**Background**

A national research agency equips university laboratories with running humanoid robots. They serve locomotion research during the year and a public 21 km road race each spring. The agency buys by tender, 150 robots a year.

**Goals**

- Run at 3 m/s on level asphalt, for 45 minutes between battery changes. One person changes the batteries at the roadside without tools.
- Carry 2 kg at each fist, at any reach.
- Weigh no more than 53 kg ready to run, so that two people can lift it.
- Have human proportions, with a height of 1.55 to 1.95 m. Be no wider than 650 mm with the arms down, for laboratory doors.
- Cost the agency no more than 90,000 dollars each.

**Constraints**

- The supply is 57.6 V nominal, to suit the laboratories' chargers.
- The agency's software needs these sensors:
  - a lidar, 65 x 65 x 60 mm, with four M3 threads on 36 x 48 mm and a clear view all round below it;
  - a depth camera, 90 x 25 x 25 mm, with two M3 threads 45 mm apart, looking at the ground ahead;
  - a satellite receiver with two 88 mm disc antennas, at least 300 mm apart under open sky.
- A radio command and a switch on the body must each remove all drive power (IEC 60204-1, stop category 0).
- The robot must hang from a gantry by two points on its shoulders.
- It runs on wet, gritty roads and in showers.
- The maker is a precision machine shop that cuts its own gears. There is money for one injection tool, and a few fitters build the robots with hand tools.

## Design

**What running asks of the joints**

1. *Load case.* Robot and payload weigh 53 + 4 = 57 kg. I take a ground force of 2.5 times weight: 57 x 9.81 x 2.5 = 1.4 kN. With thigh and shin both 400 mm and the knee bent 60 degrees, the knee lies 400 sin 30° = 200 mm off the line from hip to ankle, which asks 280 N m. The knee gets 360 N m peak, the hips and waist 220.
2. *Nineteen axes.* Each leg has yaw, roll and pitch at the hip, a knee and a pitching ankle. Each arm has four axes and the waist one. An ankle roll axis would help on side slopes, but it adds a drive at the far end of a swinging leg. The course is a road, so I leave it out.

**One gear principle for nineteen drives**

3. *Reducer.* A plain planetary with a 12-tooth sun in a 66-tooth ring gives 6.5:1, so a hip motor would need 34 N m. Strain-wave units give the ratio, but nineteen of them take too much of 90,000 dollars. Stepped planets give 1 + (45/15)(66/12) = 17.5 on one carrier, and the motor needs 12.6 N m.
4. *Shared sizes.* Nine large drives share ring gear, output bearing and grease shield. The knee's teeth give 21.8:1. The waist has a wider sun and 13.8:1, because both legs' cables pass through it. One small drive, 21:1, serves the arms and ankles.
5. *Motor length.* The rotors run outside 88 mm stators. The hip's 21 mm stack works at 2 x 12.6 / (π x 0.088² x 0.021) = 49 kPa of air-gap shear at peak. The knee motor gives 16.5 N m, which would be 65 kPa on that stack, so knee and waist get 28 mm.

**Three axes in each hip**

6. *Waist above the pelvis.* The yaw axes are 175 mm apart and the drives 107 mm across, which leaves 68 mm. The waist drive therefore stands above, in the torso's tub, with its output down.
7. *Yaw, roll, then pitch.* With pitch first, the hip axis that moves most would have to swing the other two drives. With pitch last, a coupler joins its output straight to the knee drive at the top of the thigh. Six 3 mm dowels pass the torque: 220 / 0.0507 / 6 = 723 N each, 102 MPa. Sixteen M4 screws take the bending. The price is a leg 147 mm outboard of the roll axis, where 1.4 kN on a vertical leg asks 206 of 220 N m. The gait leans the bent standing leg in by 9 degrees, which brings the foot within about 17 mm of a point under that axis.
8. *Clamps.* Yaw and pitch drives are strapped into saddles. Six M4 at 3 kN each hold 2 x 0.15 x 18,000 x 0.0535 = 289 N m, and a dowel sets the angle.

**Heavy drives high, rods below**

9. *Rods.* A 2 kg drive at the knee adds 2 x 0.4² = 0.32 kg m² to the leg, or 32 N m at 100 rad/s², against 70 N m rated at the hip. So the knee drive sits on the hip axis and the ankle drive 118 mm below the knee. Each works a parallelogram.
10. *Knee linkage.* The 38 mm crank pulls with 360 / 0.038 = 9.5 kN. At the ends of travel it stands 66 degrees off square, and full torque would give 23.3 kN. The rod's weakest section, 87 mm² at the flutes, then sees about 270 MPa, so it is heat-treated 42CrMo4. A one-sided crank would tilt the output bearing with 9.5 x 23.5 = 223 N m. A second cheek therefore carries a 30 mm journal in the outer thigh, which takes 58% of the load.
11. *Ankle linkage.* Push-off presses the rod with 45 / 0.024 = 1.9 kN, or 2.45 kN at the ends of travel. It is steel, 8 mm wide, 9 deep in the middle and 6 at the eyes. I estimate buckling at 8.8 kN, still to be tested.
12. *Shells.* Thigh and shin are split along the leg's middle plane, so that crank and rod can be laid in. Tubes would need large openings for both. The halves are 7075 with flanks of 2.4 and 2.5 mm.

**A torso that opens on the left**

13. *Batteries.* Two 16-cell packs (57.6 V, 7.5 Ah, 2.5 kg each) slide in from the left. The back is taken by computers and fans. A cut corner keys each pack. The rack, with its rails and ramps, is the part that earns the injection tool.
14. *Stop loop.* The body switch and the radio receiver's contact lie in series with both contactor coils.
15. *Head and shoulders.* The lidar hangs dome-down in a printed head, with the camera at the brow. The antennas stand 330 mm apart on brackets. Two M8 lifting points pass through the top plate.
16. *Cables.* Supply and CAN run from drive to drive and cross the joints through the hollow shafts, which keeps the outside loops short. Only the ankle's lead passes its joint, the knee, on the outside. In waist, hip pitch and shoulder pitch each pole is two thin loose wires, which bear more twist. Ties or rubber grips keep the twist from the plugs.

**Making 150 a year**

- *Links and torso:* mostly milled, the links in 7075 except for the forearm tubes, the torso mostly in 6061. Inside corners are rounded for the cutter. Castings would need tooling.
- *Drive housings:* turned 7075, with pockets between the screws.
- *Gears:* 16MnCr5, case-hardened and ground. Suns and planets are hobbed. Ring gears are broached, so their teeth run right through.
- *Cranks and rods:* milled 42CrMo4, blackened.
- *Head and thigh covers:* sintered PA12, with no tool.
- *Battery rack:* PC-ABS, with draft toward its mouth.
- *Soles, fists and plug seals:* rubber or silicone from simple press moulds.
- *Torso covers, frames and grease shields:* laser-cut sheet.
- *Bought:* motors, bearings, packs, computers, contactors, sensors and fans.

**Assembly and service**

1. Build each drive: pins, ring gear, carrier and bearing from the front; planets, plate and shield from the rear; then motor, board and, except at the knee, a cap.
2. Bolt the waist drive into the tub and to the pelvis. Build up the torso's flanks, electronics and rack.
3. Strap in the yaw drives. Add brackets, roll drives, saddles, pitch drives, couplers and knee drives, threading cables on the way.
4. Fit cranks, inner shins, rods and feet, then close the outer halves.
5. Add deck and head, covers and batteries, then the arms. Hang the robot up, zero the joints and try both stops.

A leg comes off at the coupler, where a cable loop lets its plugs be pulled.

**Check against the brief**

The model that follows does not yet have the changes asked for below. Those for mass, the ankle, battery change, the lidar's view, stops, rain and the knee rod hold up its release.

- *Mass, 53 kg:* missed. It comes to about 61 kg with wiring. Motors long enough for the torques are a main cause. The knee case rises to 319 N m, still under 360, but a vertical leg would ask 234 N m at hip roll, over its peak, so the gait must keep the leg leaned in. Some 8 kg must come out: the yaw and waist drives, for whose 220 N m I have no load case, have to be sized anew. At about 2 kg each these three can't give it all, so the links must give the rest and have their strength checked again. Until then a hoist must lift the robot.
- *3 m/s:* to be tested. The ankle's 45 N m holds a 1.6 kN ground force only 28 mm ahead of its axis, so the gait must be worked out to keep it there, or the ankle given more torque. The rms torques of a stride must also be set against the rated 115 N m at the knee and 20 at the ankle.
- *45 minutes:* to be tested. 15 Ah at an estimated 17 A lasts 53 minutes.
- *Battery change:* no tools needed. The left arm must be swung clear and the robot held, as it has no brakes. A wheeled stand must take it by the lifting points before its power is cut, or it could fall on that person; the stand's stability has to be worked out. One person doing this is to be tested.
- *2 kg at each fist:* to be tested. At full stretch the load asks 2 x 9.81 x 0.637 = 12.5 N m at the shoulder and the arm about 7.5 more, of 22 rated.
- *Height:* met, about 1.77 m of 1.55 to 1.95, with thigh and shin each 0.23 of it, a person's about 0.25. *Width:* met, about 560 mm of 650, over the crank covers, with the elbows bent, as fists hanging straight down would meet the hips.
- *57.6 V and sensor mounts:* met, by 16 x 3.6 V, four M3 on 36 x 48 mm and two 45 mm apart. The camera's axis meets the ground 1.4 m ahead. *Lidar's clear view:* missed in part, as the head's two temples, both antennas and, lower down, the shoulders stand in it. The antennas must move up out of it, to a place that has to be checked against the raised arms. Anything that carries a hanging lidar hides some of its view, so the agency must be asked whether it accepts the other shadows.
- *Antennas:* spacing met, 330 mm. Open sky is to be tested, since the head stands higher between them. An arm raised sideways meets its antenna about 15 degrees before the end of its range, so the controller must stop it short.
- *Stops:* to be tested. Either contact cuts the current of both contactors' coils, and the robot goes limp. As it then falls, a slack gantry sling must catch it in the laboratory, by closed eyes in place of the lifting knobs, which a slack loop can slip off. On the road it must run in a lane fenced off beyond its falling reach, with the radio stop worked from outside.
- *Hanging:* met at rest. 299 N a point puts 8 MPa on an M8 stud and bends a 16 mm strip of the top plate with 299 x 21 / 96 = 65 MPa, of some 275 at yield. A snatch is to be tested.
- *Rain and grit:* missed in part, the rest to be tested. Drives outside the torso have sealed plug windows, but the torso's covers are slotted for cooling, and each frame has an open cable slot above its cover. Rain can reach the electronics there, so the slots need hoods that open downward, and the cooling must be tested with them. The needle bearings of knee and ankle have no seals yet and need them.
- *One injection tool:* met, as only the battery rack needs one.
- *150 a year with hand tools:* not shown. That is 2,850 drives with pressed-in bearings and ring gears, so press forces and fitters' hours have to be worked out.
- *Price:* not costed; it must be, against 90,000 dollars, before release. Shared drives, own gears and the lack of casting tools serve it.
- *Other weak spots:* the hip drives' caps meet if both legs toe in by about 9 degrees or out by about 19, so the controller must limit them together. The knee rod, if pinned at both ends, buckles in push at π² x 210,000 x 890 / 400² = 11.5 kN, half of what full flexing torque gives at the ends of travel. At mid-travel 9.5 kN leaves a factor of only 1.2. The rod needs a thicker shank with shallower flutes, or that torque a limit throughout, at the ends well under 11.5 x 15.5 = 178 N m, and then a test.

design.py (build123d, millimetres) builds the pieces and their assembly, and ends with product, the parts list, where each made piece names the folder of its shop programs. Part 1 of 5:

FILE: design.py
"""Each link is drawn in its own frame: x forward, y to the robot's left, z up, with the leg straight and
the forearm pointing forward. Left-hand pieces are drawn; right-hand ones are the same or mirrored."""

import math
from collections import defaultdict
from contextlib import contextmanager
from functools import cache
from types import SimpleNamespace as Sizes

from build123d import *


CUT, KEEP = Mode.SUBTRACT, Mode.INTERSECT
FORE, AFT, LEFT, RIGHT, UP, DOWN = (1, 0, 0), (-1, 0, 0), (0, 1, 0), (0, -1, 0), (0, 0, 1), (0, 0, -1)
PITCH = {2: 0.4, 2.5: 0.45, 3: 0.5, 4: 0.7, 5: 0.8, 6: 1, 8: 1.25}
CLEARANCE = {2: 2.4, 2.5: 2.9, 2.9: 3.4, 3: 3.4, 4: 4.5, 5: 5.5, 6: 6.6, 8: 9}
COUNTERBORE = {2: 4.4, 2.5: 5.2, 2.9: 6.5, 3: 6.5, 4: 8.2, 5: 10.2, 6: 11.5}
CAP, BUTTON, SUNK, TAPPING = "ISO4762", "ISO7380", "ISO10642", "TAPPING"
LEAD_IN, DRILL_POINT = 0.4, 0.3
PRESS, BEARING_PRESS, GEAR_PRESS = 0.04, 0.03, 0.02
PILOT_PLAY, SEAT_PLAY = 0.04, 0.1  # the stator plates' spigots, the links' seats
GLUE_GAP, REAMED_PLAY = 0.06, 0.02
POST_POSITION = 0.04  # the zone for the arm carrier's posts and their sockets
KNURL_STEP = 0.4
DRAFT = 1

# ---------------------------------------------------------------- axes
HIP_SPREAD, HIP_DROP, HIP_FORWARD, LEG_OFFSET = 87.5, 174, 39.5, 147
THIGH, SHIN = 400, 400
SHOULDER, SHOULDER_TILT, ROLL_OFFSET = (5.5, 155, 430), 25, (-5.5, 56.5, -16.5)
YAW_DROP, ELBOW_FORWARD, ELBOW_DROP = 134, 18.5, 198
FOREARM, FOREARM_DROP = 338, 21
WAIST_HEIGHT = 1039

# The controller couples the hip yaw limits: the drives' caps meet when both legs toe in by about 9 degrees, or out by about 19
# axis: range on the left side, angle as drawn (left, right), rated and peak N m, rad/s
AXES = {
    "waist": ((-135, 135), (6, 6), 70, 220, 23),
    "hip yaw": ((-25, 25), (1, -13), 70, 220, 23),
    "hip roll": ((-25, 25), (-10, 9), 70, 220, 23),
    "hip pitch": ((-180, 145), (-53, 24), 70, 220, 23),
    "knee": ((-15, 117), (48, 25), 115, 360, 14),
    "ankle": ((-50, 30), (3, 29), 20, 45, 9),
    "shoulder pitch": ((-164, 164), (35, -16), 22, 75, 9),
    "shoulder roll": ((-19, 178), (22, -14), 22, 75, 9),
    "shoulder yaw": ((-74, 255), (-1, 12), 12, 18, 20),
    "elbow": ((-72, 150), (-49, -44), 12, 18, 20),
}

# ---------------------------------------------------------------- drives
# A drive's axis is z
# name, size, gears, planets, board: whose pieces of each sort it takes
LEG = Sizes(
    name="Leg", size="Hip", gears="Leg", planets="Leg", board="Leg", d=107, outside=107, bore=96.2, length=79, nose=4, flange=3.5,
    bearing=(50, 80, 13), bearing_name="crossed roller bearing RB5013UU 50x80x13, sealed", bearing_grams=270,
    module_1=0.9, sun=15, wheel=45, shift_1=0.45, module_2=1, pinion=12, ring=66, shift_2=0.3,
    ring_d=76, ring_z=(-35.2, -22.2), ring_pin=(3, 20), lip_d=70,
    wheel_z=(-43.8, -36.8), dish=32, wheel_holes=(6.5, 24), seat_d=9.5, cross_pin=(3, 12), needle=(8, 12, 8), washer=(14, 0.5),
    carrier_d=71, carrier_z=(-21.5, -13.5), post_d=10, post_circle=52, post_foot=(15, 48.6), post_screw=(4, 12),
    plate_z=(-49.2, -45.2), socket=1.4, collar=23, mount_dowels=(0, 135, 225),
    hub_circle=38, hub_screw=5, hub_d=57, dowel=(6, 16), dowel_proud=5, dowel_angles=(0, 60, -60, 120, -120), mouth=(20, 9),
    mount_circle=90, mount_screw=4, mount_count=8, wall_pocket=(9, 34), key=(6, 8), key_z=-9.5, key_angles=(90, 270), seams=(-71, -75),
    shaft=12, tube=(8, 0.3), wired=True, rotor_bearing=("6901", 12, 24, 6, 15.8), web_z=(-51.6, -49.6), rotor_d=95,
    stator_d=88, stator_bore=54, stack=21, slots=36, motor_grams=(470, 165), hub_pad=None,
    poles=30, output_ring=20, rotor_track=42, case_circle=101.4, case_screw=3,
    board_d=88, cap_d=94, cap_h=12.5, cap_r=6, lead_circle=76, lead_d=2.4, board_hole=11, inner_socket=23, can_y=-12.5, window=(-17, 10),
)
# A pad on the rotor hub's web holds the long magnet ring against its sideways pull
LONG_MOTOR = dict(length=86, stack=28, motor_grams=(605, 215), hub_pad=36)
# No cable passes the knee's drive, so its sun is small and its ratio high; the tube only turns the output's encoder ring
KNEE = Sizes(**vars(LEG) | LONG_MOTOR | dict(
    size="Knee", gears="Knee", planets="Knee", board="Knee", outside=110, key_angles=(), seams=(-10, -14, -18, -22, -26),
    module_1=0.8, sun=12, wheel=53, pinion=14, wheel_z=(-44.8, -36.8), dish=35, wheel_holes=(7.5, 26), seat_d=11, cross_pin=(3, 14),
    needle=(9, 13, 8), washer=(15, 0.5), post_d=9.5, post_circle=54.6, shaft=8, tube=(4, 0.5), wired=False,
    rotor_bearing=("698", 8, 19, 6, 11.5), mount_dowels=(45, 135, 225, 315)))
# Both legs' feeds pass the waist's drive, so its sun is wide and its ratio low
WAIST_DRIVE = Sizes(**vars(LEG) | LONG_MOTOR | dict(
    size="Waist", gears="Waist", key_angles=(), seams=(), sun=18, wheel=42, shift_1=0.65, dish=29.5, wheel_holes=(5.5, 22.5),
    flange=5, shaft=15, tube=(11, 0.3), rotor_bearing=("6802", 15, 24, 5, 17.9)))
ARM = Sizes(
    name="Arm", size="Arm", gears="Arm", planets="Arm", board="Arm", d=80, outside=80, bore=70.6, length=54, nose=3.5, flange=3,
    bearing=(35, 60, 10), bearing_name="crossed roller bearing RB3510UU 35x60x10, sealed", bearing_grams=130,
    module_1=0.5, sun=18, wheel=60, shift_1=0.35, module_2=0.6, pinion=13, ring=78, shift_2=0.35,
    ring_d=56, ring_z=(-24, -17), ring_pin=(3, 12), lip_d=50.6,
    wheel_z=(-30, -25.5), dish=25, wheel_holes=(5, 18.5), seat_d=6.4, cross_pin=(2, 8), needle=(6, 10, 6), washer=(12, 0.3),
    carrier_d=52, carrier_z=(-16.4, -10.4), post_d=7, post_circle=38, post_foot=(9.4, 36), post_screw=(3, 8),
    plate_z=(-34.4, -31.4), socket=1, collar=16, mount_dowels=(),
    hub_circle=25, hub_screw=4, hub_d=42, dowel=(2.5, 8), dowel_proud=3, dowel_angles=(0, 60, -60), mouth=(13, 7),
    mount_circle=70, mount_screw=3, mount_count=6, wall_pocket=(6.4, 21), key=(3, 8), key_z=-5, key_angles=(45, 135, 225, 315), seams=(),
    shaft=8, tube=(5.5, 0.25), wired=True, rotor_bearing=("688", 8, 16, 5, 10.6), web_z=(-36.3, -34.8), rotor_d=69.6,
    stator_d=64, stator_bore=36, stack=12, slots=24, motor_grams=(155, 55), hub_pad=None,
    poles=28, output_ring=13, rotor_track=26, case_circle=75.2, case_screw=2.5,
    board_d=65, cap_d=70, cap_h=9, cap_r=4, lead_circle=48, lead_d=1.6, board_hole=6, inner_socket=15.5, can_y=-10.8, window=(-14.5, 7.5),
)
PLANETS, BACKLASH, PLANET_PLAY, BOSS_WALL = 3, 0.05, 0.1, 1.5
BACK, BOARD_RECESS, BOARD_T, CAP_WALL, CAP_FLANGE = 4, 2.5, 1.6, 1.5, 2
# The output bearing is pressed in, and each ring stands proud of its seat, so that flange and link clamp it endwise
OUTPUT_PRESS, OUTER_RING_PROUD, INNER_RING_PROUD = 0.02, 0.1, 0.04
SNAP_RING, SNAP_GROOVE = (1.75, 1, 4), (0.35, 1.1)  # radial size, thickness, gap
TUBE_PLAY, TUBE_BUSH, ENCODER_T = 0.6, (1, 2.8), 1.6  # in the sun; wall and length; the output's magnet
KEY_PROUD, HOUSING_WALL, SEAM = 2.5, 2.5, (1, 0.5)
MOUNT_DOWEL = (6, 12)  # between a leg drive's face and its flange, for the reaction torque
# The ring gear's pins lie a little outside the bore, so the housing holds them; the ring slides down them before its seat grips
RING_PIN_OUT, RING_PIN_PLAY, RING_GUIDE_PLAY = 0.3, 0.1, 0.3
# The gear chamber is shut by a shield round the carrier plate and a collar of the rotor hub inside it, each with a gap seal
SHIELD = Sizes(t=1, land=2.5, stop=(0.25, 1), gap=0.2)  # stop: the shoulder that it is bonded against, radial and axial
XT60, XT30 = (15.5, 8.4), (10.2, 5.2)  # the bus plugs' bodies: width, height over the board
SEAL_LIP, SEAL_PROUD, CAN_PAIR = 0.8, 2.5, 1.8  # the plug seals: lip on a side, height over the cap, the CAN pair's hole
SQUEEZE = Sizes(plug=0.3, window=0.45, roof=0.2, coupler=0.7, deck=0.9, grip=0.2)  # the rubber's oversize on a side
LEAD_GRIP_T, KNEE_BUNDLE, ARM_BUNDLE = 1.5, 4.6, 2.8
CAP_RING = (56, 63, 0.4)  # the groove in a hip cap's end face: diameters, depth

# ---------------------------------------------------------------- clamps: a strap is screwed to a saddle across a slit
SLIT = 1
PELVIS_CLAMP = Sizes(bore=LEG.d, outside=124, width=52, bevel=5, span=58.5, ear=(14, 64), seat=9.5, rows=(-13, 0, 13), screw=(4, 20))
HIP_CLAMP = Sizes(bore=LEG.d, outside=116, width=34, bevel=0, span=59, ear=(8, 63.5), seat=8, rows=(-11, 0, 11), screw=(4, 16))
ARM_CLAMP = Sizes(bore=ARM.d, outside=91, width=34, bevel=0, span=44.5, ear=(11, 48.6), seat=5.5, rows=(-11, 0, 11), screw=(3, 12))

# ---------------------------------------------------------------- pelvis and hips
PELVIS_HALF_DEPTH, PELVIS_Z, PELVIS_ROOF, PELVIS_CLAMP_Z = 64, (-86, -6), -10.5, -58
TUB_Z, YAW_FACE, WAIST_CABLE_HOLE = (8, 72), -90, 44
TUB_BAND = (16, 0.5)  # the rim that stands proud of its front and back: height, step
WAIST_FACE, TUB_BOSS, TUB_FLOOR, TUB_CORNER_FLOOR = 11.5, 114, 10, 4  # the floor bridges the stop's groove
WAIST_STOP = Sizes(r=61, width=5, half_angle=12, depth=6, play=0.5, angle=137)  # a lug on the pelvis in a groove under the tub
BRACKET_T, BRACKET_RING, BRACKET_BACK, BRACKET_CABLE_HOLE, ROLL_FACE = 11, 116, -60, 7.8, -30
GUSSET = Sizes(inside=30, outside=40, foot=30, tip=2, r=5.2)  # one on each side of the bracket's tongue: y, y, z, x
PITCH_FACE, KNEE_FACE, KNEE_VENT, KNEE_VENT_Z = 19, -17, 3.5, -31
COUPLER_D, COUPLER_HOLE, COUPLER_FLOOR, COUPLER_STEP, COUPLER_LAP, COUPLER_SCREWS = 114, 24, 6, 0.5, 18, 16
# The knee drive butts on a ledge in the coupler (bore, thickness), and dowels through both take the hip's torque
COUPLER_LEDGE, COUPLER_DOWEL, COUPLER_DOWEL_ANGLES = (95, 5), (3, 16), (67.5, 112.5, 157.5)

# ---------------------------------------------------------------- legs
THIGH_HEAD, THIGH_FRONT, THIGH_BACK, THIGH_WALL = 58, 54, -20, 3.5
THIGH_HALF, KNEE_HALF, THIGH_ROOM = 22.5, 34, 20.1
THIGH_FRONT_BOSSES, THIGH_BACK_BOSSES = (-85, -150, -215, -275, -335), (-200, -265, -330)
SHIN_HALF, SHIN_ROOM, SHIN_FRONT, SHIN_BACK, SHIN_WALL = 19, 16.5, 36, -15, 3
SHIN_BOSSES, SEAM_EDGE = (-250, -325), 2.7
ANKLE_DRIVE_DROP, ANKLE_FACE = 118, -12.5
# Each linkage is a parallelogram; lean: the crank's angle above x when the joint is at zero
KNEE_LINK = Sizes(name="Knee", crank=38, lean=51, length=THIGH, pin=16, eye=12, width=15, shank=12, depth=(12.5, 15), flute=(8.4, 4),
                  web=5, screw=5, pivot=16, bearing=(22, 12), needles="full-complement drawn-cup needle bearing HN",
                  pivot_half=30, pivot_screw=6, cheek=KNEE_HALF, hub_half=SHIN_HALF, washer=28, stops=(-16, 118))
ANKLE_LINK = Sizes(name="Ankle", crank=24, lean=-10, length=SHIN - ANKLE_DRIVE_DROP, pin=8, eye=7.5, width=8, shank=8, depth=(6, 9),
                   flute=None, web=4.5, screw=3, pivot=10, bearing=(14, 10), needles="drawn-cup needle bearing HK",
                   pivot_half=16, pivot_screw=4, cheek=SHIN_HALF, hub_half=10, washer=20, stops=(-51, 31))
# The knee's crank has a second cheek on two sleeved posts, with a journal that runs in the outer thigh
CRANK_POST, CRANK_TAIL, CRANK_SLEEVE, CRANK_CHEEK_T, CRANK_BUSH = 12, 30, 16, 4.3, (30, 34, 10)
CRANK_JOURNAL = CRANK_BUSH[0] - 0.03  # 30 f7, for an ISO 3547 wrapped bush in its 34 H7 seat
THRUST_WASHER, END_PLAY = 1, 0.1
HEEL_X, TOE_X, SOLE_Z, SOLE_HALF, SOLE_T = -74, 204, -54, 15, 9
TREAD_Z = -76  # heel and toe pad stand on this one plane
HEEL_PAD, TOE_D, TOE_LENGTH = (76, 36, SOLE_Z - TREAD_Z), 44, 74
# The edges of shin and foot that land on the stops: x, z from their pivots
CALF, SHIN_SHOULDER = ((-17, -68), (-17, 8)), ((-17, 8), (31, 52.5))
HEEL_TOP, INSTEP = ((HEEL_X, -42), (-6, 16)), ((-6, 16), (34, 5))

# ---------------------------------------------------------------- torso
TORSO_BACK, TORSO_FRONT, TORSO_HALF, TORSO_TOP = -84, 70, 105, 460
SIDE_T, TOP_T, FRAME_T, COVER_T = 9, 6, 3, 3
COVER_HALF, COVER_Z = 97, (80, 396)
BULKHEAD_X, BULKHEAD_Z = (-18, -12), (116, 356)
BATTERY, BATTERY_X, BATTERY_LEVELS, BATTERY_KEY = (66, 172, 106), 26, (176, 290), 12
COMPUTER, COMPUTER_Y, COMPUTER_LEVELS = (102, 102, 26), 38, (176, 290)
POWER_BOARD, POWER_BOARD_AT, STANDOFF = (-31, 31, -110, 150), (-49, 236), 5  # its edges, and the place of its origin
POWER_BOARD_ROWS = (-105, -35, 35, 105, 145)  # of screws
CONVERTER_AT, CONVERTER, CONVERTER_SINK = (-3, 52), (23, 33, 12.7), (23, 33, 12)
CONTACTORS_AT, CONTACTOR = ((13, 15.6), (13, -15.6)), (30, 30, 29)
CONTACTOR_PINS, CONVERTER_PINS, FUSE_PEG = (4, 20), (1.8, 15.24, 27.94), 2.4  # holes and their pitches
PACK_SOCKETS_AT, XT90_PINS = ((19.5, 55), (19.5, -55)), (6, 11)
FUSES_AT = {"WAIST": (17, -76), "LEFT_ARM": (-9, 80), "RIGHT_ARM": (3.5, 80), "BRAKE": (-16, 115)}  # the ATO holders' pegs
SIDE_WINDOW, WINDOW_GUARD, WINDOW_GUARD_T, SIDE_SKIN = (-62, -32, 205, 330), (-68, -26, 192, 343), 4, 2.5  # x, x, z, z
DECK_SEAL_T, DECK_CABLES = 5, {"lidar": (-12, 4.8), "camera": (22, 3.5), "receiver": (37, 3.5)}  # y, diameter
FAN, FAN_HOLES, FAN_Y = (50, 10), 40, 54
MOUNT_HALF, SHOULDER_FACE = 46, 0.5
BUS_VOLTS, BUS_NETS = 57.6, ("VBUS", "GND", "CANH", "CANL")
FUSED_RAIL, STOP_RAIL = ("FUSED12", "GND"), ("STOP12", "GND")
FEED_AMPS = {"LEG": 22, "WAIST": 4, "ARM": 2.5}  # rms in hard running
RAIL_AMPS = {"Computer": 3.4, "Fan": 0.13, "Lidar": 0.55, "Stop receiver": 0.05, "Coils": 0.5}
CHANNELS = [(f"CAN{n}H", f"CAN{n}L") for n in range(1, 5)]
# plug, place on the computer's lid, and the way an angled plug's cable leaves
COMPUTER_PORTS = {"USB 1": ("USB-C", (20, 44), LEFT), "USB 2": ("USB-C", (35, 44), LEFT), "network 1": ("RJ45", (27, 14), LEFT),
                  "network 2": ("RJ45", (21, -4), RIGHT), "CAN": ("JST GH 8", (35, -22), None),
                  "supply": ("Micro-Fit 2x1", (37, -40), None)}

# ---------------------------------------------------------------- arms
ARM_ROLL_FACE, ARM_PLATE_HALF, ARM_CLAMP_Z = 23, 25, -113
ARM_SLOPE = ((38, 25), (51, -96))  # the bracket's front face: x, z
UPPER_ARM_D, UPPER_ARM_BORE, UPPER_ARM_LENGTH, UPPER_ARM_FLOOR, SPIGOT = 54, 49, 100, 6, 14
ELBOW_FACE, ELBOW_NECK_DEPTH = 24, 96
FOREARM_D, FOREARM_BORE, FOREARM_FLAT, FOREARM_PLATE_T, FOREARM_SCREWS = 48, 44, 20, 9.5, (58, 76, 94)
FIST_D, FIST_SPACER, WRIST, HOOD_DEPTH = 66, 8, 272, 73

# ---------------------------------------------------------------- head and what stands on the shoulders
NECK_TOP, NECK_HALF, NECK_X = 540, 73, (-54, 42)
HEAD_AT, HEAD_TILT, HEAD_FLOOR, HEAD_WALL, JAW_SEAM = (15, 0, 648), 14, 4, 2.5, 624
# x along the head, half width, height, fullness
HEAD_ROWS = ((-82, 22, 14, 2.2), (-74, 36, 33, 2.2), (-57, 50, 52, 2.3), (-29, 59, 65, 2.4), (5, 62, 68, 2.5), (40, 62, 62, 2.7),
             (70, 59, 48, 3), (88, 54, 34, 3.2), (99, 47, 19, 3.2))
CAMERA, CAMERA_AT, CAMERA_DIP = (90, 25, 25), (94, 0, 665), 50
LIDAR, LIDAR_DOME, LIDAR_HOLES, LIDAR_BRIDGE_T = (65, 38), 44, (36, 48), 4
# The Mid-360's 12-pin M12 socket (IEC 61076-2-101) and its angled plug; out, nut, elbow: from the lidar's side
M12 = Sizes(thread=12, level=24, out=9, nut=2, elbow=23, d=15, drop=30)
# With the race antennas fitted, an arm raised sideways meets its antenna some 15 degrees before the joint's end
ANTENNA_AT, ANTENNA_D = (165, 530), 88
LIFTING_POINT, LIFTING_STUD = (58, 79), (8, 18)
SHOULDER_GUARD, ELBOW_GUARD, FLANK_GUARD = (76, 54, 25), (96, 66, 25), (50, 210, 25)


# ================================================================ sketches and features
def polar(r, angle, about=(0, 0)):
    return (about[0] + r * math.cos(math.radians(angle)), about[1] + r * math.sin(math.radians(angle)))


def circle_of(count, d, first=0, about=(0, 0)):
    return [polar(d / 2, first + 360 * k / count, about) for k in range(count)]


def frame(origin, z_dir=UP, x_dir=None):
    x_dir = x_dir or (LEFT if abs(Vector(z_dir).X) > 0.99 else Vector(FORE) - Vector(z_dir) * Vector(z_dir).X)
    return Plane(origin, x_dir, z_dir).location


def figure(*corners):
    """A closed outline through corners (u, v), or (u, v, radius) where it is rounded."""
    runs = []
    for k, corner in enumerate(corners):
        here = Vector(corner[:2])
        if len(corner) == 2:
            runs.append([here])
            continue
        back, on = ((Vector(corners[n % len(corners)][:2]) - here).normalized() for n in (k - 1, k + 1))
        half, r = math.acos(back.dot(on)) / 2, corner[2]
        leg = r / math.tan(half)
        runs.append([here + back * leg, here + (back + on).normalized() * (r / math.sin(half) - r), here + on * leg])
    with BuildSketch() as sketch:
        with BuildLine():
            for run, following in zip(runs, runs[1:] + runs[:1]):
                if len(run) == 3:
                    ThreePointArc(*run)
                if (following[0] - run[-1]).length > 1e-6:
                    Line(run[-1], following[0])
        make_face()
    return sketch.sketch


def both_sides(*half):
    """An outline that is symmetric about u = 0, from the corners of its right half."""
    return figure(*half, *[(-c[0], *c[1:]) for c in reversed(half) if c[0]])


def panel(u0, u1, v0, v1, r=0):
    return figure(*[(u, v, r) if r else (u, v) for u, v in ((u0, v0), (u1, v0), (u1, v1), (u0, v1))])


def discs(d, *centres):
    with BuildSketch() as sketch:
        with Locations(*(centres or [(0, 0)])):
            Circle(d / 2)
    return sketch.sketch


def belt(a, ra, b, rb):
    """Two circles and the tangents between them."""
    way = math.degrees(math.atan2(b[1] - a[1], b[0] - a[0]))
    side = math.degrees(math.acos((ra - rb) / math.dist(a, b)))
    with BuildSketch() as sketch:
        with BuildLine():
            ThreePointArc(polar(ra, way + side, a), polar(ra, way + 180, a), polar(ra, way - side, a))
            Line(polar(ra, way - side, a), polar(rb, way - side, b))
            ThreePointArc(polar(rb, way - side, b), polar(rb, way, b), polar(rb, way + side, b))
            Line(polar(rb, way + side, b), polar(ra, way + side, a))
        make_face()
    return sketch.sketch


def prism(sketch, axis, start, end, mode=Mode.ADD, at=Location()):
    """Extrudes along x (the sketch is y, z), y (it is x, z) or z (it is x, y)."""
    plane, way = {"x": (Plane.YZ, FORE), "y": (Plane.XZ, LEFT), "z": (Plane.XY, UP)}[axis]
    placed = at * Pos(Vector(way) * min(start, end)) * plane.location * sketch
    extrude(placed, abs(end - start), dir=heading(at, way), mode=mode)


def turned(*profile, at=(Location(),), mode=Mode.ADD):
    """Revolves a profile of (diameter, z) or (diameter, z, corner radius) about z, at each place."""
    with BuildPart() as round_part:
        revolve(Plane.XZ * figure(*[(p[0] / 2, *p[1:]) for p in profile]), Axis.Z)
    add([place * round_part.part for place in at], mode=mode)


def sleeve(inside, outside, z0, z1, **more):
    turned((inside, z0), (outside, z0), (outside, z1), (inside, z1), **more)


def heading(place, way):
    return (place * Pos(way)).position - place.position


def screws(kind, d, length, grip, way, seats, at=Location()):
    """A set of screws: heads on `seats`, put in from `way`, through `grip` before their thread."""
    ways = way if isinstance(way, list) else [way] * len(seats)
    return Sizes(kind=kind, d=d, length=length, grip=grip, at=[at * frame(s, w) for s, w in zip(seats, ways)])


def clearance_holes(s, well=0, at=Location()):
    """Through holes for a set of screws, countersunk or with a counterbore `well` deep."""
    hole, rim = CLEARANCE[s.d], round(2.24 * s.d, 1)
    head = [(hole, (hole - rim) / 2), (rim + 1, 0.5), (0, 0.5)] if s.kind == SUNK else [(hole, 0), (0, 0)]
    if well:
        head = [(hole, 0), (COUNTERBORE[s.d], 0), (COUNTERBORE[s.d], well), (0, well)]
    turned((0, -s.grip - 0.5), (hole, -s.grip - 0.5), *head, at=[at * p for p in s.at], mode=CUT)


def tapped_holes(s, at=Location(), through=0):
    """The threads of a set of screws, with the tap drill's run-out; pilot holes if they cut their own."""
    top = 0.5 - s.grip
    if s.kind == TAPPING:
        profile = [(0, -s.length - 1.5), (2.3, -s.length - 1.5), (2.3, top)]
    elif through:
        profile = [(0, -s.grip - through), (s.d, -s.grip - through), (s.d, top)]
    else:
        pitch = PITCH[s.d]
        thread, core = -s.length - 1.5 * pitch, s.d - pitch
        profile = [(0, thread - 2 * pitch), (core, thread - 2 * pitch), (core, thread), (s.d, thread), (s.d, top)]
    turned(*profile, (0, top), at=[at * p for p in s.at], mode=CUT)


def gear(module, teeth, shift, first=0, inside=False):
    """Involute teeth of 20 degrees, the first at the angle `first`; inside: the room in a ring gear."""
    angle, pitch_r = math.radians(20), module * teeth / 2
    base = pitch_r * math.cos(angle)
    tip, root = (pitch_r + module * (shift + k) for k in ((1.25, -0.8) if inside else (1, -1.25)))
    half = (module * (math.pi / 2 + 2 * shift * math.tan(angle)) + (BACKLASH if inside else -BACKLASH)) / 2 / pitch_r

    def flank(r):
        roll = math.acos(min(base / r, 1))
        return math.degrees(half + math.tan(angle) - angle - math.tan(roll) + roll)

    foot = max(root, base)
    radii = (foot, 0.55 * foot + 0.45 * tip, tip)
    following = first + 360 / teeth
    with BuildLine() as tooth:
        ThreePointArc(*[polar(r, first - flank(r)) for r in radii])
        Line(polar(tip, first - flank(tip)), polar(tip, first + flank(tip)))
        ThreePointArc(*[polar(r, first + flank(r)) for r in reversed(radii)])
        gap = [polar(root, first + flank(foot)), polar(root, following - flank(foot))] if foot > root else []
        Polyline(polar(foot, first + flank(foot)), *gap, polar(foot, following - flank(foot)))
    return Face(Wire([Rot(0, 0, 360 * k / teeth) * edge for k in range(teeth) for edge in tooth.wire().order_edges()]))


def mirrored(piece):
    with BuildPart() as other_hand:
        mirror(piece, Plane.XZ)
    return other_hand.part


# ================================================================ standard parts
@cache
def make_screw(kind, d, length):
    head_d, head_h, key = {
        CAP: {2: (3.8, 2, 1.5), 2.5: (4.5, 2.5, 2), 3: (5.5, 3, 2.5), 4: (7, 4, 3), 5: (8.5, 5, 4), 6: (10, 6, 5)},
        BUTTON: {2.5: (4.7, 1.4, 1.5), 3: (5.7, 1.65, 2), 4: (7.6, 2.2, 2.5), 5: (9.5, 2.75, 3), 6: (10.5, 3.3, 4)},
        SUNK: {3: (6.7, 0, 2), 4: (9, 0, 2.5), 5: (11.2, 0, 3), 6: (13.4, 0, 4)},
        TAPPING: {2.9: (5.5, 2.4, 2)},
    }[kind][d]
    if kind == SUNK:
        head = [(d, (d - head_d) / 2), (head_d, 0)]
    elif kind == CAP:
        head = [(d, 0), (head_d, 0), (head_d, head_h)]
    else:
        head = [(d, 0), (head_d, 0), (head_d, 0.25 * head_h), (0.5 * head_d, head_h)]
    with BuildPart() as screw:
        turned((0, -length), (d, -length), *head, (0, head_h))
        with BuildSketch(Plane.XY.offset(head_h)):
            RegularPolygon(key / 2, 6, major_radius=False)
        extrude(amount=-0.35 * d, mode=CUT)
    return screw.part


@cache
def make_ring(inside, outside, width):
    """A bearing ring, bush, washer or, with no bore, a dowel."""
    c = 0.3 if min(width, outside - inside) > 3 else 0
    bore = [(inside + 2 * c, width), (inside, width - c), (inside, c), (inside + 2 * c, 0)] if inside else [(0, width), (0, 0)]
    with BuildPart() as ring:
        turned(*dict.fromkeys([(outside - 2 * c, 0), (outside, c), (outside, width - c), (outside - 2 * c, width), *bore]))
    return ring.part


def make_snap_ring(groove):
    radial, thickness, gap = SNAP_RING
    with BuildPart() as ring:
        sleeve(groove - 2 * radial, groove, 0, thickness)
        prism(panel(0, groove, -gap / 2, gap / 2), "z", 0, thickness, CUT)
    return ring.part


# ================================================================ joint drives
def planet_radius(D):
    return D.module_1 * (D.sun + D.wheel) / 2


def gear_ratio(D):
    return 1 + D.wheel / D.sun * D.ring / D.pinion


def board_level(D):
    return -D.length - BACK


def encoder_level(D):
    return board_level(D) + 1.8


def bearing_floor(D):
    return encoder_level(D) + (7.2 if D.name == "Leg" else 4.2)


def hub_screws(D, kind, grip, at=Location()):
    """Six screws from a link into the output; grip: from the output's face to the heads."""
    length = min(n for n in (8, 10, 12, 14, 16, 20, 25) if n >= grip + 1.5 * D.hub_screw)
    return screws(kind, D.hub_screw, length, grip, UP, [(*p, D.nose + grip) for p in circle_of(6, D.hub_circle, 30)], at)


def mount_screws(D, kind=SUNK, at=Location()):
    seats = circle_of(D.mount_count, D.mount_circle, 180 / D.mount_count)
    return screws(kind, D.mount_screw, 4 * D.mount_screw - 4, D.flange, UP, [(*p, D.flange) for p in seats], at)


def case_screws(D, grip=CAP_FLANGE):
    seats = [(*p, board_level(D) - grip) for p in circle_of(4, D.case_circle, 45)]
    return screws(CAP, D.case_screw, 10 + grip, BACK + grip, DOWN, seats)


def post_screws(D):
    seats = [(*p, D.plate_z[0]) for p in post_places(D)]
    return screws(SUNK, *D.post_screw, D.plate_z[1] - D.socket - D.plate_z[0], DOWN, seats)


def board_holes(D):
    return circle_of(2, D.board_d - 7, 140)


def board_screws(D):
    return screws(BUTTON, 2.5, 6, BOARD_T, DOWN, [(*p, board_level(D) - BOARD_T) for p in board_holes(D)])


def stator_leads(D):
    """Three phase leads and the two of the winding's thermistor: place and diameter."""
    return [(polar(D.lead_circle / 2, a), d) for a, d in ((65, D.lead_d), (90, D.lead_d), (115, D.lead_d), (-86, 0.6), (-94, 0.6))]


def bridge_row(D):
    """How far the row of power transistors lies from the axis."""
    return D.lead_circle / 2 - D.lead_d - 7.8


def dowel_places(D):
    """The dowels that pass the output's torque to its link."""
    return [polar(D.hub_circle / 2, a) for a in D.dowel_angles]


def reamed_holes(d, depth, at, point=0):
    """Blind, down from each place, with the drill's run-out; point: the length of its tip, in diameters."""
    drill, floor = round(d - 0.2, 1), -depth - 1
    turned((0, 0), (d, 0), (d, -depth), (drill, -depth), (drill, floor), (0, floor - point * drill), at=at, mode=CUT)


def output_seat(D, at, through=0):
    """On a link: the rim that takes the output's pilot and clamps its bearing, and the reamed dowel holes."""
    pilot, rim = D.bearing[0] + SEAT_PLAY, -INNER_RING_PROUD
    turned((pilot + 2 * LEAD_IN, rim), (D.hub_d, rim), (D.hub_d, D.nose), (pilot, D.nose), (pilot, rim + LEAD_IN), at=[at])
    reamed_holes(D.dowel[0] + REAMED_PLAY, through or D.dowel_proud + 0.5, [at * frame((*p, D.nose), DOWN) for p in dowel_places(D)])


def key_place(D, angle):
    """On a housing's skin, looking out: a dowel in the saddle sets a strapped drive's place and angle."""
    return frame((*polar(D.d / 2, angle), D.key_z), (*polar(1, angle), 0), UP)


def key_seat(D, case, clamp):
    """The mouth of that dowel's hole, at the bottom of the saddle and looking at the drive."""
    places = [case * key_place(D, a) for a in D.key_angles]
    return min(places, key=lambda p: heading(p, UP).dot(heading(clamp, FORE))) * Rot(180, 0, 0)


def key_hole(D, case, clamp):
    reamed_holes(D.key[0] - GEAR_PRESS, D.key[1] - KEY_PROUD + 1, [key_seat(D, case, clamp) * Pos(0, 0, 1)], DRILL_POINT)


def seam_grooves(d, levels):
    for z in levels:
        sleeve(d - 2 * SEAM[1], d + 1, z - SEAM[0] / 2, z + SEAM[0] / 2, mode=CUT)


def wall_circle(D):
    """The middle of the housing's wall round the output bearing."""
    return (D.bearing[1] + D.d) / 2


def mount_dowel_places(D):
    return [polar(wall_circle(D) / 2, a) for a in D.mount_dowels]


def mounting_holes(D, at, dowelled=True):
    """In a flange that carries a drive and retains its output bearing."""
    prism(discs(D.bearing[1] - 8), "z", 0, D.flange, CUT, at)
    clearance_holes(mount_screws(D, SUNK, at))
    if dowelled and D.mount_dowels:
        prism(discs(MOUNT_DOWEL[0] + REAMED_PLAY, *mount_dowel_places(D)), "z", 0, D.flange, CUT, at)


def mount_dowel_depth(D):
    return MOUNT_DOWEL[1] - D.flange + 0.2


def ring_pins(D):
    """Three pins lie between the ring gear and the housing, and take the drive's reaction torque."""
    return [Pos(*p, D.ring_z[0] + 0.3) for p in circle_of(3, D.ring_d + 2 * RING_PIN_OUT, 60)]


def shield_seat(D):
    """The bore of the grease shield's shoulder, which the planet wheels pass, and its level."""
    return D.bore - 2 * SHIELD.stop[0], D.plate_z[0] + SHIELD.land - SHIELD.stop[1]


def housing_reliefs(D):
    """The bore is opened out round the rotor and round the planet wheels: bore, diameter, from, to."""
    d, rear = D.outside - 2 * HOUSING_WALL, (COUPLER_LAP + 2 if D.outside > D.d else 10) - D.length
    return (D.bore, d, rear, D.plate_z[0]), (shield_seat(D)[0], d, D.plate_z[0] + SHIELD.land, D.wheel_z[1])


def coupler_dowel_places():
    return [polar(KNEE.case_circle / 2, s * a) for a in COUPLER_DOWEL_ANGLES for s in (1, -1)]


def make_housing(D):
    seat, width, c, back = D.bearing[1] - OUTPUT_PRESS, D.bearing[2], LEAD_IN, -D.length
    room, face, (stop, shield), guide = D.wheel_z[1] + 0.5, -OUTER_RING_PROUD, shield_seat(D), D.ring_d + RING_GUIDE_PLAY
    step = [(D.outside, back + COUPLER_LAP), (D.d, back + COUPLER_LAP)] if D.outside > D.d else []
    with BuildPart() as housing:
        turned((seat + 2 * c, face), (D.outside - 2 * c, face), (D.outside, face - c), *step, (D.d, back + c), (D.d - 2 * c, back),
               (D.bore, back), (D.bore, shield), (stop, shield), (stop, room), (D.lip_d, room), (D.lip_d, D.ring_z[0]),
               (D.ring_d, D.ring_z[0]), (D.ring_d, D.ring_z[1]), (guide, D.ring_z[1] + 1), (guide, -width), (seat, -width),
               (seat, face - c))
        for _, *relief in housing_reliefs(D):
            sleeve(0, *relief, mode=CUT)
        seam_grooves(D.outside, D.seams)
        half, r = 95 / D.mount_count, wall_circle(D) / 2
        with BuildSketch() as pockets:
            for angle in range(0, 360, 360 // D.mount_count):
                if angle in D.mount_dowels:  # only the pocket's ends, with the dowel's land between them
                    add(discs(D.wall_pocket[0], polar(r, angle - half), polar(r, angle + half)))
                else:
                    with BuildLine(mode=Mode.PRIVATE) as middle:
                        CenterArc((0, 0), r, angle - half, 2 * half)
                    SlotArc(middle.wire(), D.wall_pocket[0])
        extrude(pockets.sketch, -D.wall_pocket[1], dir=UP, mode=CUT)
        pin = D.ring_pin[0] + REAMED_PLAY
        turned((0, -DRILL_POINT * pin), (pin, 0), (pin, D.length), (0, D.length), at=ring_pins(D), mode=CUT)
        tapped_holes(mount_screws(D))
        tapped_holes(case_screws(D))
        if D.mount_dowels:
            reamed_holes(MOUNT_DOWEL[0] - GEAR_PRESS, mount_dowel_depth(D), [Pos(p) for p in mount_dowel_places(D)])
        if D.key_angles:
            sleeve(0, D.key[0] + REAMED_PLAY, -KEY_PROUD - 1.5, 1, at=[key_place(D, a) for a in D.key_angles], mode=CUT)
        if D is KNEE:
            tapped_holes(coupler_screws(), through=6)
            reamed_holes(COUPLER_DOWEL[0] + REAMED_PLAY, COUPLER_DOWEL[1] - BACK - COUPLER_LEDGE[1],
                         [frame((*p, back), DOWN) for p in coupler_dowel_places()])
            vents = [frame((*polar(D.outside / 2, a), KNEE_VENT_Z), (*polar(1, a), 0), UP)
                     for k in range(D.mount_count) for a in (360 * k / D.mount_count + s * 90 / D.mount_count for s in (-1, 1))]
            sleeve(0, KNEE_VENT, -6, 1, at=vents, mode=CUT)
    return housing.part


def make_ring_gear(D):
    (z0, z1), outside = D.ring_z, D.ring_d + 2 * PRESS
    with BuildPart() as ring:
        turned((0, z0), (outside - 2 * LEAD_IN, z0), (outside, z0 + LEAD_IN), (outside, z1), (0, z1))
        prism(gear(D.module_2, D.ring, D.shift_2, inside=True), "z", z0, z1, CUT)
        sleeve(0, D.ring_pin[0] + RING_PIN_PLAY, -1, z1 - z0, at=ring_pins(D), mode=CUT)
    return ring.part


def make_grease_shield(D):
    with BuildPart() as shield:
        sleeve(D.carrier_d + 2 * SHIELD.gap, D.bore - GLUE_GAP, 0, SHIELD.t)
    return shield.part


def planet_places(D):
    return circle_of(PLANETS, 2 * planet_radius(D))


def post_places(D):
    return circle_of(PLANETS, D.post_circle, 60)


def make_carrier(D):
    (z0, z1), pilot, shoulder, (mouth, deep) = D.carrier_z, D.bearing[0] + OUTPUT_PRESS, -D.bearing[2], D.mouth
    bore = D.tube[0] + REAMED_PLAY
    with BuildPart() as carrier:
        turned((bore, z0), (D.carrier_d, z0), (D.carrier_d, z1), (D.hub_d, z1), (D.hub_d, shoulder), (pilot, shoulder),
               (pilot, D.nose - LEAD_IN), (pilot - 2 * LEAD_IN, D.nose), (mouth, D.nose), (mouth, D.nose - deep),
               (bore, D.nose - deep))
        prism(discs(D.post_d, *post_places(D)), "z", D.plate_z[1] - D.socket, z0)
        prism(discs(D.post_foot[0], *circle_of(PLANETS, D.post_foot[1], 60)), "z", D.wheel_z[1] + 0.5, z0)
        for d, end in ((D.needle[1] - BEARING_PRESS, z1), (D.needle[1] - 0.2, shoulder + 0.3)):
            prism(discs(d, *planet_places(D)), "z", z0, end, CUT)
        tapped_holes(post_screws(D))
        tapped_holes(screws(CAP, D.hub_screw, 2.5 * D.hub_screw, 0, UP, [p.position for p in hub_screws(D, CAP, 0).at]))
        reamed_holes(D.dowel[0] - GEAR_PRESS, D.dowel[1] - D.dowel_proud, [Pos(*p, D.nose) for p in dowel_places(D)])
    return carrier.part


def make_carrier_plate(D):
    """The carrier's posts stand in its bored sockets; its bosses hold the rear needle bearings inside the dished wheels."""
    (z0, z1), (_, cup, length) = D.plate_z, D.needle
    with BuildPart() as plate:
        sleeve(D.collar + 2 * SHIELD.gap, D.carrier_d, z0, z1)
        prism(discs(cup + 2 * BOSS_WALL, *planet_places(D)), "z", z1, z0 + length)
        prism(discs(cup - BEARING_PRESS, *planet_places(D)), "z", z0, z0 + length, CUT)
        prism(discs(D.post_d + REAMED_PLAY, *post_places(D)), "z", z1 - D.socket, z1, CUT)
        clearance_holes(post_screws(D))
    return plate.part


def post_tolerances(D, diameter, bore_level):
    """For a carrier or its plate: the posts or sockets are placed from the face that they seat on and two planet bores."""
    floor = D.plate_z[1] - D.socket
    return {"datums": [[*polar(D.post_d / 2 - 1, 0, post_places(D)[0]), floor], *[[*p, bore_level] for p in planet_places(D)[:2]]],
            "features": [{"at": [*p, floor + D.socket / 2], "d": diameter, "position": POST_POSITION} for p in post_places(D)]}


def pinion_span(D):
    return D.ring_z[0] - 0.3, D.carrier_z[0] - D.washer[1] - PLANET_PLAY


def wheel_hub_span(D):
    """From the floor of the wheel's dish, where the rear thrust washer runs, to the pinion's teeth."""
    return D.plate_z[0] + D.needle[2] + D.washer[1] + PLANET_PLAY, pinion_span(D)[0]


def cross_pin_place(D):
    """The pin through a pinion that drives its wheel and times the two sets of teeth."""
    return frame((0, 0, sum(wheel_hub_span(D)) / 2), LEFT, UP) * Pos(0, 0, -D.cross_pin[1] / 2)


def cross_slot(D):
    return D.cross_pin[0] + 0.02, D.cross_pin[1] + 0.6


def make_planet_pinion(D):
    (z0, z1), low, top, c = pinion_span(D), D.plate_z[0] + 0.2, D.carrier_z[1] - 0.2, LEAD_IN
    seat, end, journal = D.seat_d + GEAR_PRESS, wheel_hub_span(D)[0] + 0.1, D.needle[0]
    with BuildPart() as pinion:
        turned((0, low), (journal - 2 * c, low), (journal, low + c), (journal, end), (seat, end), (seat, z1),
               (journal, z1), (journal, top - c), (journal - 2 * c, top), (0, top))
        prism(gear(D.module_2, D.pinion, D.shift_2), "z", z0, z1)
        prism(discs(D.cross_pin[0]), "z", 0, D.cross_pin[1], CUT, cross_pin_place(D))
    return pinion.part


def wheel_hub_d(D):
    return D.cross_pin[1] + 2.5


def make_planet_wheel(D):
    (z0, z1), (floor, top) = D.wheel_z, wheel_hub_span(D)
    with BuildPart() as wheel:
        prism(gear(D.module_1, D.wheel, -D.shift_1), "z", z0, z1)
        prism(discs(wheel_hub_d(D)), "z", z1, top)
        turned((0, z0), (D.dish, z0), (D.dish, floor, 0.5), (D.seat_d, floor), (D.seat_d, top - 0.3), (D.seat_d + 0.6, top), (0, top),
               mode=CUT)
        prism(discs(D.wheel_holes[0], *circle_of(6, D.wheel_holes[1])), "z", floor, z1, CUT)
        with BuildSketch(Plane.XY.offset(floor)):
            Rectangle(*cross_slot(D), rotation=-180 / D.wheel)
        extrude(amount=top - floor, mode=CUT)
    return wheel.part


def sun_span(D):
    return D.web_z[1], D.wheel_z[1] + 0.5


def hub_seat(D):
    """The knurled step of the sun shaft that carries the rotor hub: its diameter and its rear end."""
    return D.shaft + KNURL_STEP, bearing_floor(D) + 2 * D.rotor_bearing[3]


def make_sun_shaft(D):
    (z0, z1), end, (seat, shoulder) = sun_span(D), encoder_level(D) + 2.2, hub_seat(D)
    with BuildPart() as sun:
        prism(gear(D.module_1, D.sun, D.shift_1), "z", z0, z1)
        turned((0, end), (D.shaft - 0.6, end), (D.shaft, end + 0.3), (D.shaft, shoulder), (seat, shoulder), (seat, z0), (0, z0))
        prism(discs(D.tube[0] + TUBE_PLAY), "z", end, z1, CUT)
    return sun.part


def make_rotor_hub(D):
    """The magnet ring is bonded over its skirt, and stops on the skirt's end."""
    (z0, z1), (seat, end), boss = D.web_z, hub_seat(D), D.rotor_bearing[4]
    bore, rim, skirt = seat - PRESS, D.rotor_d - 3, stack_span(D)[1]
    with BuildPart() as hub:
        turned((bore, z1), (rim, z1), (rim, skirt + 0.3), (rim - 0.6, skirt), (rim - 2.4, skirt), (rim - 2.4, z0), (boss + 3, z0),
               (boss + 3, end + 2), (boss, end + 2), (boss, end), (bore, end))
        if D.hub_pad:
            sleeve(boss, D.hub_pad, skirt, z0)
        sleeve(D.collar - 2, D.collar, z1, D.plate_z[1])
        prism(discs(round(D.rotor_d / 5), *circle_of(6, round(0.6 * D.rotor_d))), "z", z0, z1, CUT)
    return hub.part


def stack_span(D):
    middle = (D.web_z[0] - D.length + 1) / 2
    return middle - D.stack / 2, middle + D.stack / 2


def make_magnet_ring(D):
    z0, z1 = stack_span(D)
    seat = D.rotor_d - 3 + GLUE_GAP
    with BuildPart() as rotor:
        turned((D.stator_d + 0.8, z0), (D.rotor_d, z0), (D.rotor_d, D.web_z[1]), (seat, D.web_z[1]), (seat, z1),
               (D.stator_d + 0.8, z1))
    return rotor.part


def make_stator(D):
    z0, z1 = stack_span(D)
    coil = z0 + D.length - 1.6
    with BuildPart() as stator:
        sleeve(D.stator_bore, D.stator_d, z0, z1)
        with BuildSketch(Plane.XY.offset(z0 - coil)):
            with PolarLocations((D.stator_d + D.stator_bore) / 4 + 1, D.slots):
                Rectangle((D.stator_d - D.stator_bore) / 2 - 5, 4.8)
        extrude(amount=D.stack + 2 * coil)
        for place, d in stator_leads(D):
            prism(discs(d, place), "z", board_level(D) - BOARD_T - 0.8, z0)
    return stator.part


def rotor_seat(D):
    """The rotor bearings' bore, tight enough for a hot motor, and the level of the snap ring over them."""
    outside, width = D.rotor_bearing[2:4]
    return round(outside - outside / 800, 2), bearing_floor(D) + 2 * width

def make_stator_plate(D):
    face, rear, floor, (seat, ring) = -D.length, board_level(D), bearing_floor(D), rotor_seat(D)
    (z0, top), boss, pilot, c = stack_span(D), D.stator_bore - GLUE_GAP, D.bore - PILOT_PLAY, LEAD_IN
    hollow, mouth, recess = D.stator_bore - 6, ring + 2.5, rear + BOARD_RECESS
    front = [(hollow, top), (hollow, mouth)] if top > mouth + 2 else []
    top = top if front else mouth
    with BuildPart() as plate:
        turned((D.d, rear), (D.d, face), (pilot, face), (pilot, face + 0.7), (pilot - 0.6, face + 1), (boss + 4, face + 1),
               (boss + 4, z0), (boss, z0), (boss, top - c), (boss - 2 * c, top), *front, (seat + 2 * c, mouth),
               (seat, mouth - c), (seat, floor), (seat - 2.4, floor), (seat - 2.4, floor - 1), (seat + 5, floor - 1),
               (seat + 5, ring - 1), (hollow, ring - 1), (hollow, recess), (D.board_d - 2, recess), (D.board_d - 2, rear))
        sleeve(0, D.rotor_bearing[2] + 2 * SNAP_GROOVE[0], ring, ring + SNAP_GROOVE[1], mode=CUT)
        for x, y in board_holes(D):
            a = math.degrees(math.atan2(y, x))
            r = math.hypot(x, y)
            prism(figure((r + 3, -9), (r + 3, 9), (r - 8, 0, 6)), "z", rear, recess, at=Rot(0, 0, a))
        prism(discs(2 * D.lead_d + 0.4, *[place for place, d in stator_leads(D)[:3]]), "z", rear, face + 1, CUT)
        prism(discs(7, polar(D.lead_circle / 2, -90)), "z", rear, face + 1, CUT)
        tapped_holes(board_screws(D), through=BACK + 1)
        clearance_holes(case_screws(D, 0))
        if D is KNEE:
            prism(discs(COUPLER_DOWEL[0] + REAMED_PLAY, *coupler_dowel_places()), "z", rear, face, CUT)
    return plate.part


def tube_span(D):
    return encoder_level(D), D.nose - D.mouth[1] + ENCODER_T * D.wired


def make_cable_tube(D):
    d, wall = D.tube
    with BuildPart() as tube:
        sleeve(d - 2 * wall, d, *tube_span(D))
    return tube.part


def make_tube_bush(D):
    """A nylon bell mouth for each end of the cable tube, which ends at z = 0 and runs up."""
    (d, wall), lip = D.tube, ENCODER_T - TUBE_BUSH[1]
    outside, socket = d + 2 * TUBE_BUSH[0], d + GLUE_GAP
    with BuildPart() as bush:
        turned((d - 2 * wall, 0), (d - 2 * wall, lip, 1), (outside, lip), (outside, ENCODER_T), (socket, ENCODER_T), (socket, 0))
    return bush.part


def make_rotor_encoder_ring(D):
    """Drawn from its sensing face. It has as many poles as the motor, so its field dies away long before the output's sensor."""
    inside, outside, hub, bore = D.rotor_track - 3, D.rotor_track + 3, D.rotor_bearing[4], D.shaft + GLUE_GAP
    top = bearing_floor(D) - encoder_level(D)
    with BuildPart() as ring:
        turned((inside, 0), (outside, 0), (outside, 2.8), (hub, 2.8), (hub, top), (bore, top), (bore, 2), (inside, 2))
    return ring.part


def board_slot(D):
    """The cable's way through the board, from the axis toward the second socket: length and width."""
    return 7, D.board_hole


def make_driver_board(D):
    """Parts side up; it sits in the drive turned over about x."""
    length, width = board_slot(D)
    with BuildPart() as board:
        prism(discs(D.board_d), "z", 0, BOARD_T)
        prism(belt((0, 0), width / 2, (-length, 0), width / 2), "z", 0, BOARD_T, CUT)
        for (x, y), d in [(p, 2.7) for p in board_holes(D)] + [(p, d + 0.3) for p, d in stator_leads(D)]:
            prism(discs(d, (x, -y)), "z", 0, BOARD_T, CUT)
    return board.part


def make_lead_grip(D, bundle):
    """Fills the board's slot and is bonded round a lead that is twisted far, so that no twist reaches its plugs"""
    length, width = board_slot(D)
    r = width / 2 + SQUEEZE.grip
    with BuildPart() as grip:
        prism(belt((0, 0), r, (-length, 0), r) - discs(bundle), "z", 0, LEAD_GRIP_T)
    return grip.part


def plug_window(D, sides):
    """Open to the cap's full height inside."""
    rear = board_level(D)
    prism(panel(*sides, rear - D.cap_h + CAP_WALL, rear + 1), "x", D.board_d / 2 - 8, D.d / 2 + 12, CUT)


def make_cap(D, cable_hole=0):
    rear, end, inside = board_level(D), board_level(D) - D.cap_h, D.cap_d - 2 * CAP_WALL
    with BuildPart() as cap:
        turned((inside, rear), (D.d, rear), (D.d, rear - CAP_FLANGE), (D.cap_d, rear - CAP_FLANGE), (D.cap_d, end, D.cap_r),
               (cable_hole, end), (cable_hole, end + CAP_WALL), (inside, end + CAP_WALL, D.cap_r - CAP_WALL))
        plug_window(D, D.window)
        if D is LEG:
            sleeve(*CAP_RING[:2], end, end + CAP_RING[2], mode=CUT)
        clearance_holes(case_screws(D))
    return cap.part


def can_level(D):
    return board_level(D) - BOARD_T - 2.2


def plug_passages(D, plug):
    """Through a seal: it grips the bus plug's body and the CAN pair beside it."""
    (width, height), face = plug, board_level(D) - BOARD_T
    half = width / 2 - SQUEEZE.plug
    prism(panel(-half, half, face - height, face - SQUEEZE.plug) + discs(CAN_PAIR, (D.can_y, can_level(D))), "x", 0, D.d, CUT)


def make_plug_seal(D, plug):
    """Shuts a cap's window against rain and grit; a lip on each side catches behind the cap's wall"""
    rear, (y0, y1), rim = board_level(D), D.window, D.board_d + 0.4
    roof = rear - D.cap_h + CAP_WALL - SQUEEZE.roof

    def sector(inside, outside, more):
        return (discs(outside) - discs(inside)) & panel(0, D.d, y0 - more, y1 + more)

    with BuildPart() as seal:
        prism(sector(rim, D.cap_d + 2 * SEAL_PROUD, SQUEEZE.window), "z", roof, rear + SQUEEZE.roof)
        prism(sector(D.cap_d - 2 * D.cap_r, D.cap_d, SQUEEZE.window), "z", roof, rear - BOARD_T - plug[1])  # between socket and roof
        prism(sector(rim, D.cap_d - 2 * CAP_WALL, SEAL_LIP), "z", rear - D.cap_h + D.cap_r, rear)
        plug_passages(D, plug)
    return seal.part


def make_retainer(D):
    with BuildPart() as retainer:
        turned((0, 0), (D.d, 0), (D.d, D.flange - LEAD_IN), (D.d - 2 * LEAD_IN, D.flange), (0, D.flange))
        mounting_holes(D, Location(), dowelled=False)
    return retainer.part


# ================================================================ where the drives sit
# Each pair: the housing in the link that carries it (x: its plug), and the output in the link that it turns (x: its dowel)
def seats(case, out, way, plug, dowel, out_way=None):
    return Sizes(case=frame(case, way, plug), out=frame(out, out_way or way, dowel))


def lever(K):
    return polar(K.crank, K.lean)


WAIST = seats((0, 0, WAIST_FACE), (0, 0, WAIST_FACE), DOWN, RIGHT, FORE)
HIP_YAW = seats((0, HIP_SPREAD, YAW_FACE), (0, 0, HIP_DROP + YAW_FACE), DOWN, AFT, FORE)
HIP_ROLL = seats((ROLL_FACE, 0, 0), (ROLL_FACE - HIP_FORWARD, 0, 0), FORE, UP, LEFT)
HIP_PITCH = seats((0, PITCH_FACE, 0), (0, PITCH_FACE - LEG_OFFSET, 0), LEFT, DOWN, DOWN)
KNEE_SEAT = frame((0, KNEE_FACE, 0), LEFT, DOWN)
ANKLE_SEAT = frame((0, ANKLE_FACE, -ANKLE_DRIVE_DROP), LEFT, UP)
SHOULDER_FRAME = Pos(SHOULDER) * Rot(SHOULDER_TILT, 0, 0)
SHOULDER_PITCH = seats((0, SHOULDER_FACE, 0), (0, SHOULDER_FACE, 0), LEFT, (-math.sqrt(3), 0, 1), UP)
SHOULDER_ROLL = seats((ARM_ROLL_FACE + ROLL_OFFSET[0], *ROLL_OFFSET[1:]), (ARM_ROLL_FACE, 0, 0), FORE, (0, -1, -1), UP)
SHOULDER_YAW = seats((0, 0, ARM.nose - YAW_DROP), (0, 0, ARM.nose), DOWN, (-1, 1, 0), FORE)
ELBOW_FRAME = Pos(ELBOW_FORWARD, 0, -ELBOW_DROP)
ELBOW = seats((0, ELBOW_FACE, 0), (0, ELBOW_FACE, 0), LEFT, UP, FORE)

PELVIS_CLAMP_AT = frame((0, HIP_SPREAD, PELVIS_CLAMP_Z), UP, LEFT)
HIP_CLAMP_AT = frame((0, 0, 0), LEFT, FORE)
ROLL_CLAMP_AT = frame((0, *ROLL_OFFSET[1:]), FORE, LEFT)
YAW_CLAMP_AT = frame((0, 0, ARM_CLAMP_Z), UP, AFT)


def hand(place, side):
    """A place on the left side (1), or its mirror image on the right (-1)."""
    flip = lambda v: (v.X, side * v.Y, v.Z)
    return frame(flip(place.position), flip(heading(place, UP)), flip(heading(place, FORE)))


# ================================================================ clamps
def clamp_screws(C, at=Location()):
    return screws(CAP, *C.screw, C.seat + SLIT / 2, FORE, [(C.seat, y, z) for y in (-C.span, C.span) for z in C.rows], at)


def clamp_outline(C, ear):
    """Half a disc on the +x side, with two ears."""
    with BuildSketch() as half:
        Circle(C.outside / 2)
        Rectangle(2 * ear, 2 * C.ear[1])
        fillet([v for v in half.vertices() if abs(v.X - ear) < 0.01 and abs(v.Y) < C.ear[1] - 0.01], 4.2)
        add(panel(SLIT / 2, 99, -99, 99), mode=KEEP)
    return half.sketch


def make_strap(C):
    w = C.width / 2
    with BuildPart() as strap:
        prism(clamp_outline(C, C.ear[0]), "z", -w, w)
        if C.bevel:
            top, wide = C.outside - 2 * C.bevel, C.outside + 2 * C.bevel
            turned((0, -w), (top, -w), (wide, 2 * C.bevel - w), (wide, w - 2 * C.bevel), (top, w), (0, w), mode=KEEP)
        prism(discs(C.bore), "z", -w, w, CUT)
        clearance_holes(clamp_screws(C), well=32)
    return strap.part


def saddle(C, at, ear):
    prism(clamp_outline(C, ear), "z", -C.width / 2, C.width / 2, at=at * Rot(0, 0, 180))


# ================================================================ pelvis and hips
def waist_hub_screws():
    return hub_screws(LEG, CAP, 12, WAIST.out)


def waist_arc(width, half_angle):
    with BuildSketch() as arc:
        with BuildLine(mode=Mode.PRIVATE) as middle:
            CenterArc((0, 0), WAIST_STOP.r, 180 - half_angle, 2 * half_angle)
        SlotArc(middle.wire(), width)
    return arc.sketch


def make_pelvis():
    (z0, z1), x, y = PELVIS_Z, PELVIS_HALF_DEPTH, HIP_SPREAD - SLIT / 2
    with BuildPart() as pelvis:
        prism(figure((-x, z0, 12), (x, z0, 12), (x, z1, 12), (-x, z1)), "y", -y, y)
        prism(both_sides((y, z0), (y, PELVIS_CLAMP_Z + PELVIS_CLAMP.width / 2), (58, z1)), "x", -x, x, KEEP)
        prism(discs(LEG.hub_d), "z", z1, WAIST.out.position.Z - LEG.nose)
        prism(waist_arc(WAIST_STOP.width, WAIST_STOP.half_angle), "z", z1, TUB_Z[0] + WAIST_STOP.depth - WAIST_STOP.play)
        prism(both_sides((0, -18, 55), (57, -58, 10.5), (57, 58, 10.5), (0, 18, 55)), "z", z0, PELVIS_ROOF, CUT)
        turned((0, 0), (3, 0), (3, -3), (0, -3 - 3 * DRILL_POINT), mode=CUT,
               at=[frame((x, *p), FORE) for p in ((0, -62), (0, -70), *[(y, -70) for y in (-70, -58, 58, 70)])])
        for s in (1, -1):
            prism(belt((s * 60, -61), 1.7, (s * 68, -61), 1.7), "x", x - 1.5, x, CUT)
        for side in (1, -1):
            prism(discs(LEG.d, (0, side * HIP_SPREAD)), "z", z0, z1, CUT)
            key_hole(LEG, hand(HIP_YAW.case, side), hand(PELVIS_CLAMP_AT, side))
            tapped_holes(clamp_screws(PELVIS_CLAMP, hand(PELVIS_CLAMP_AT, side)))
        output_seat(LEG, WAIST.out)
        clearance_holes(waist_hub_screws(), well=8)
        prism(discs(16), "z", PELVIS_ROOF, TUB_Z[0], CUT)
        prism(panel(-26, 26, -60, -36, 8), "x", -x, -50, CUT)  # the leg cables leave here
    return pelvis.part


BRACKET_CABLE_Z = HIP_YAW.out.position.Z - LEG.nose - BRACKET_T / 2


def yaw_hub_screws():
    return hub_screws(LEG, BUTTON, BRACKET_T, HIP_YAW.out)
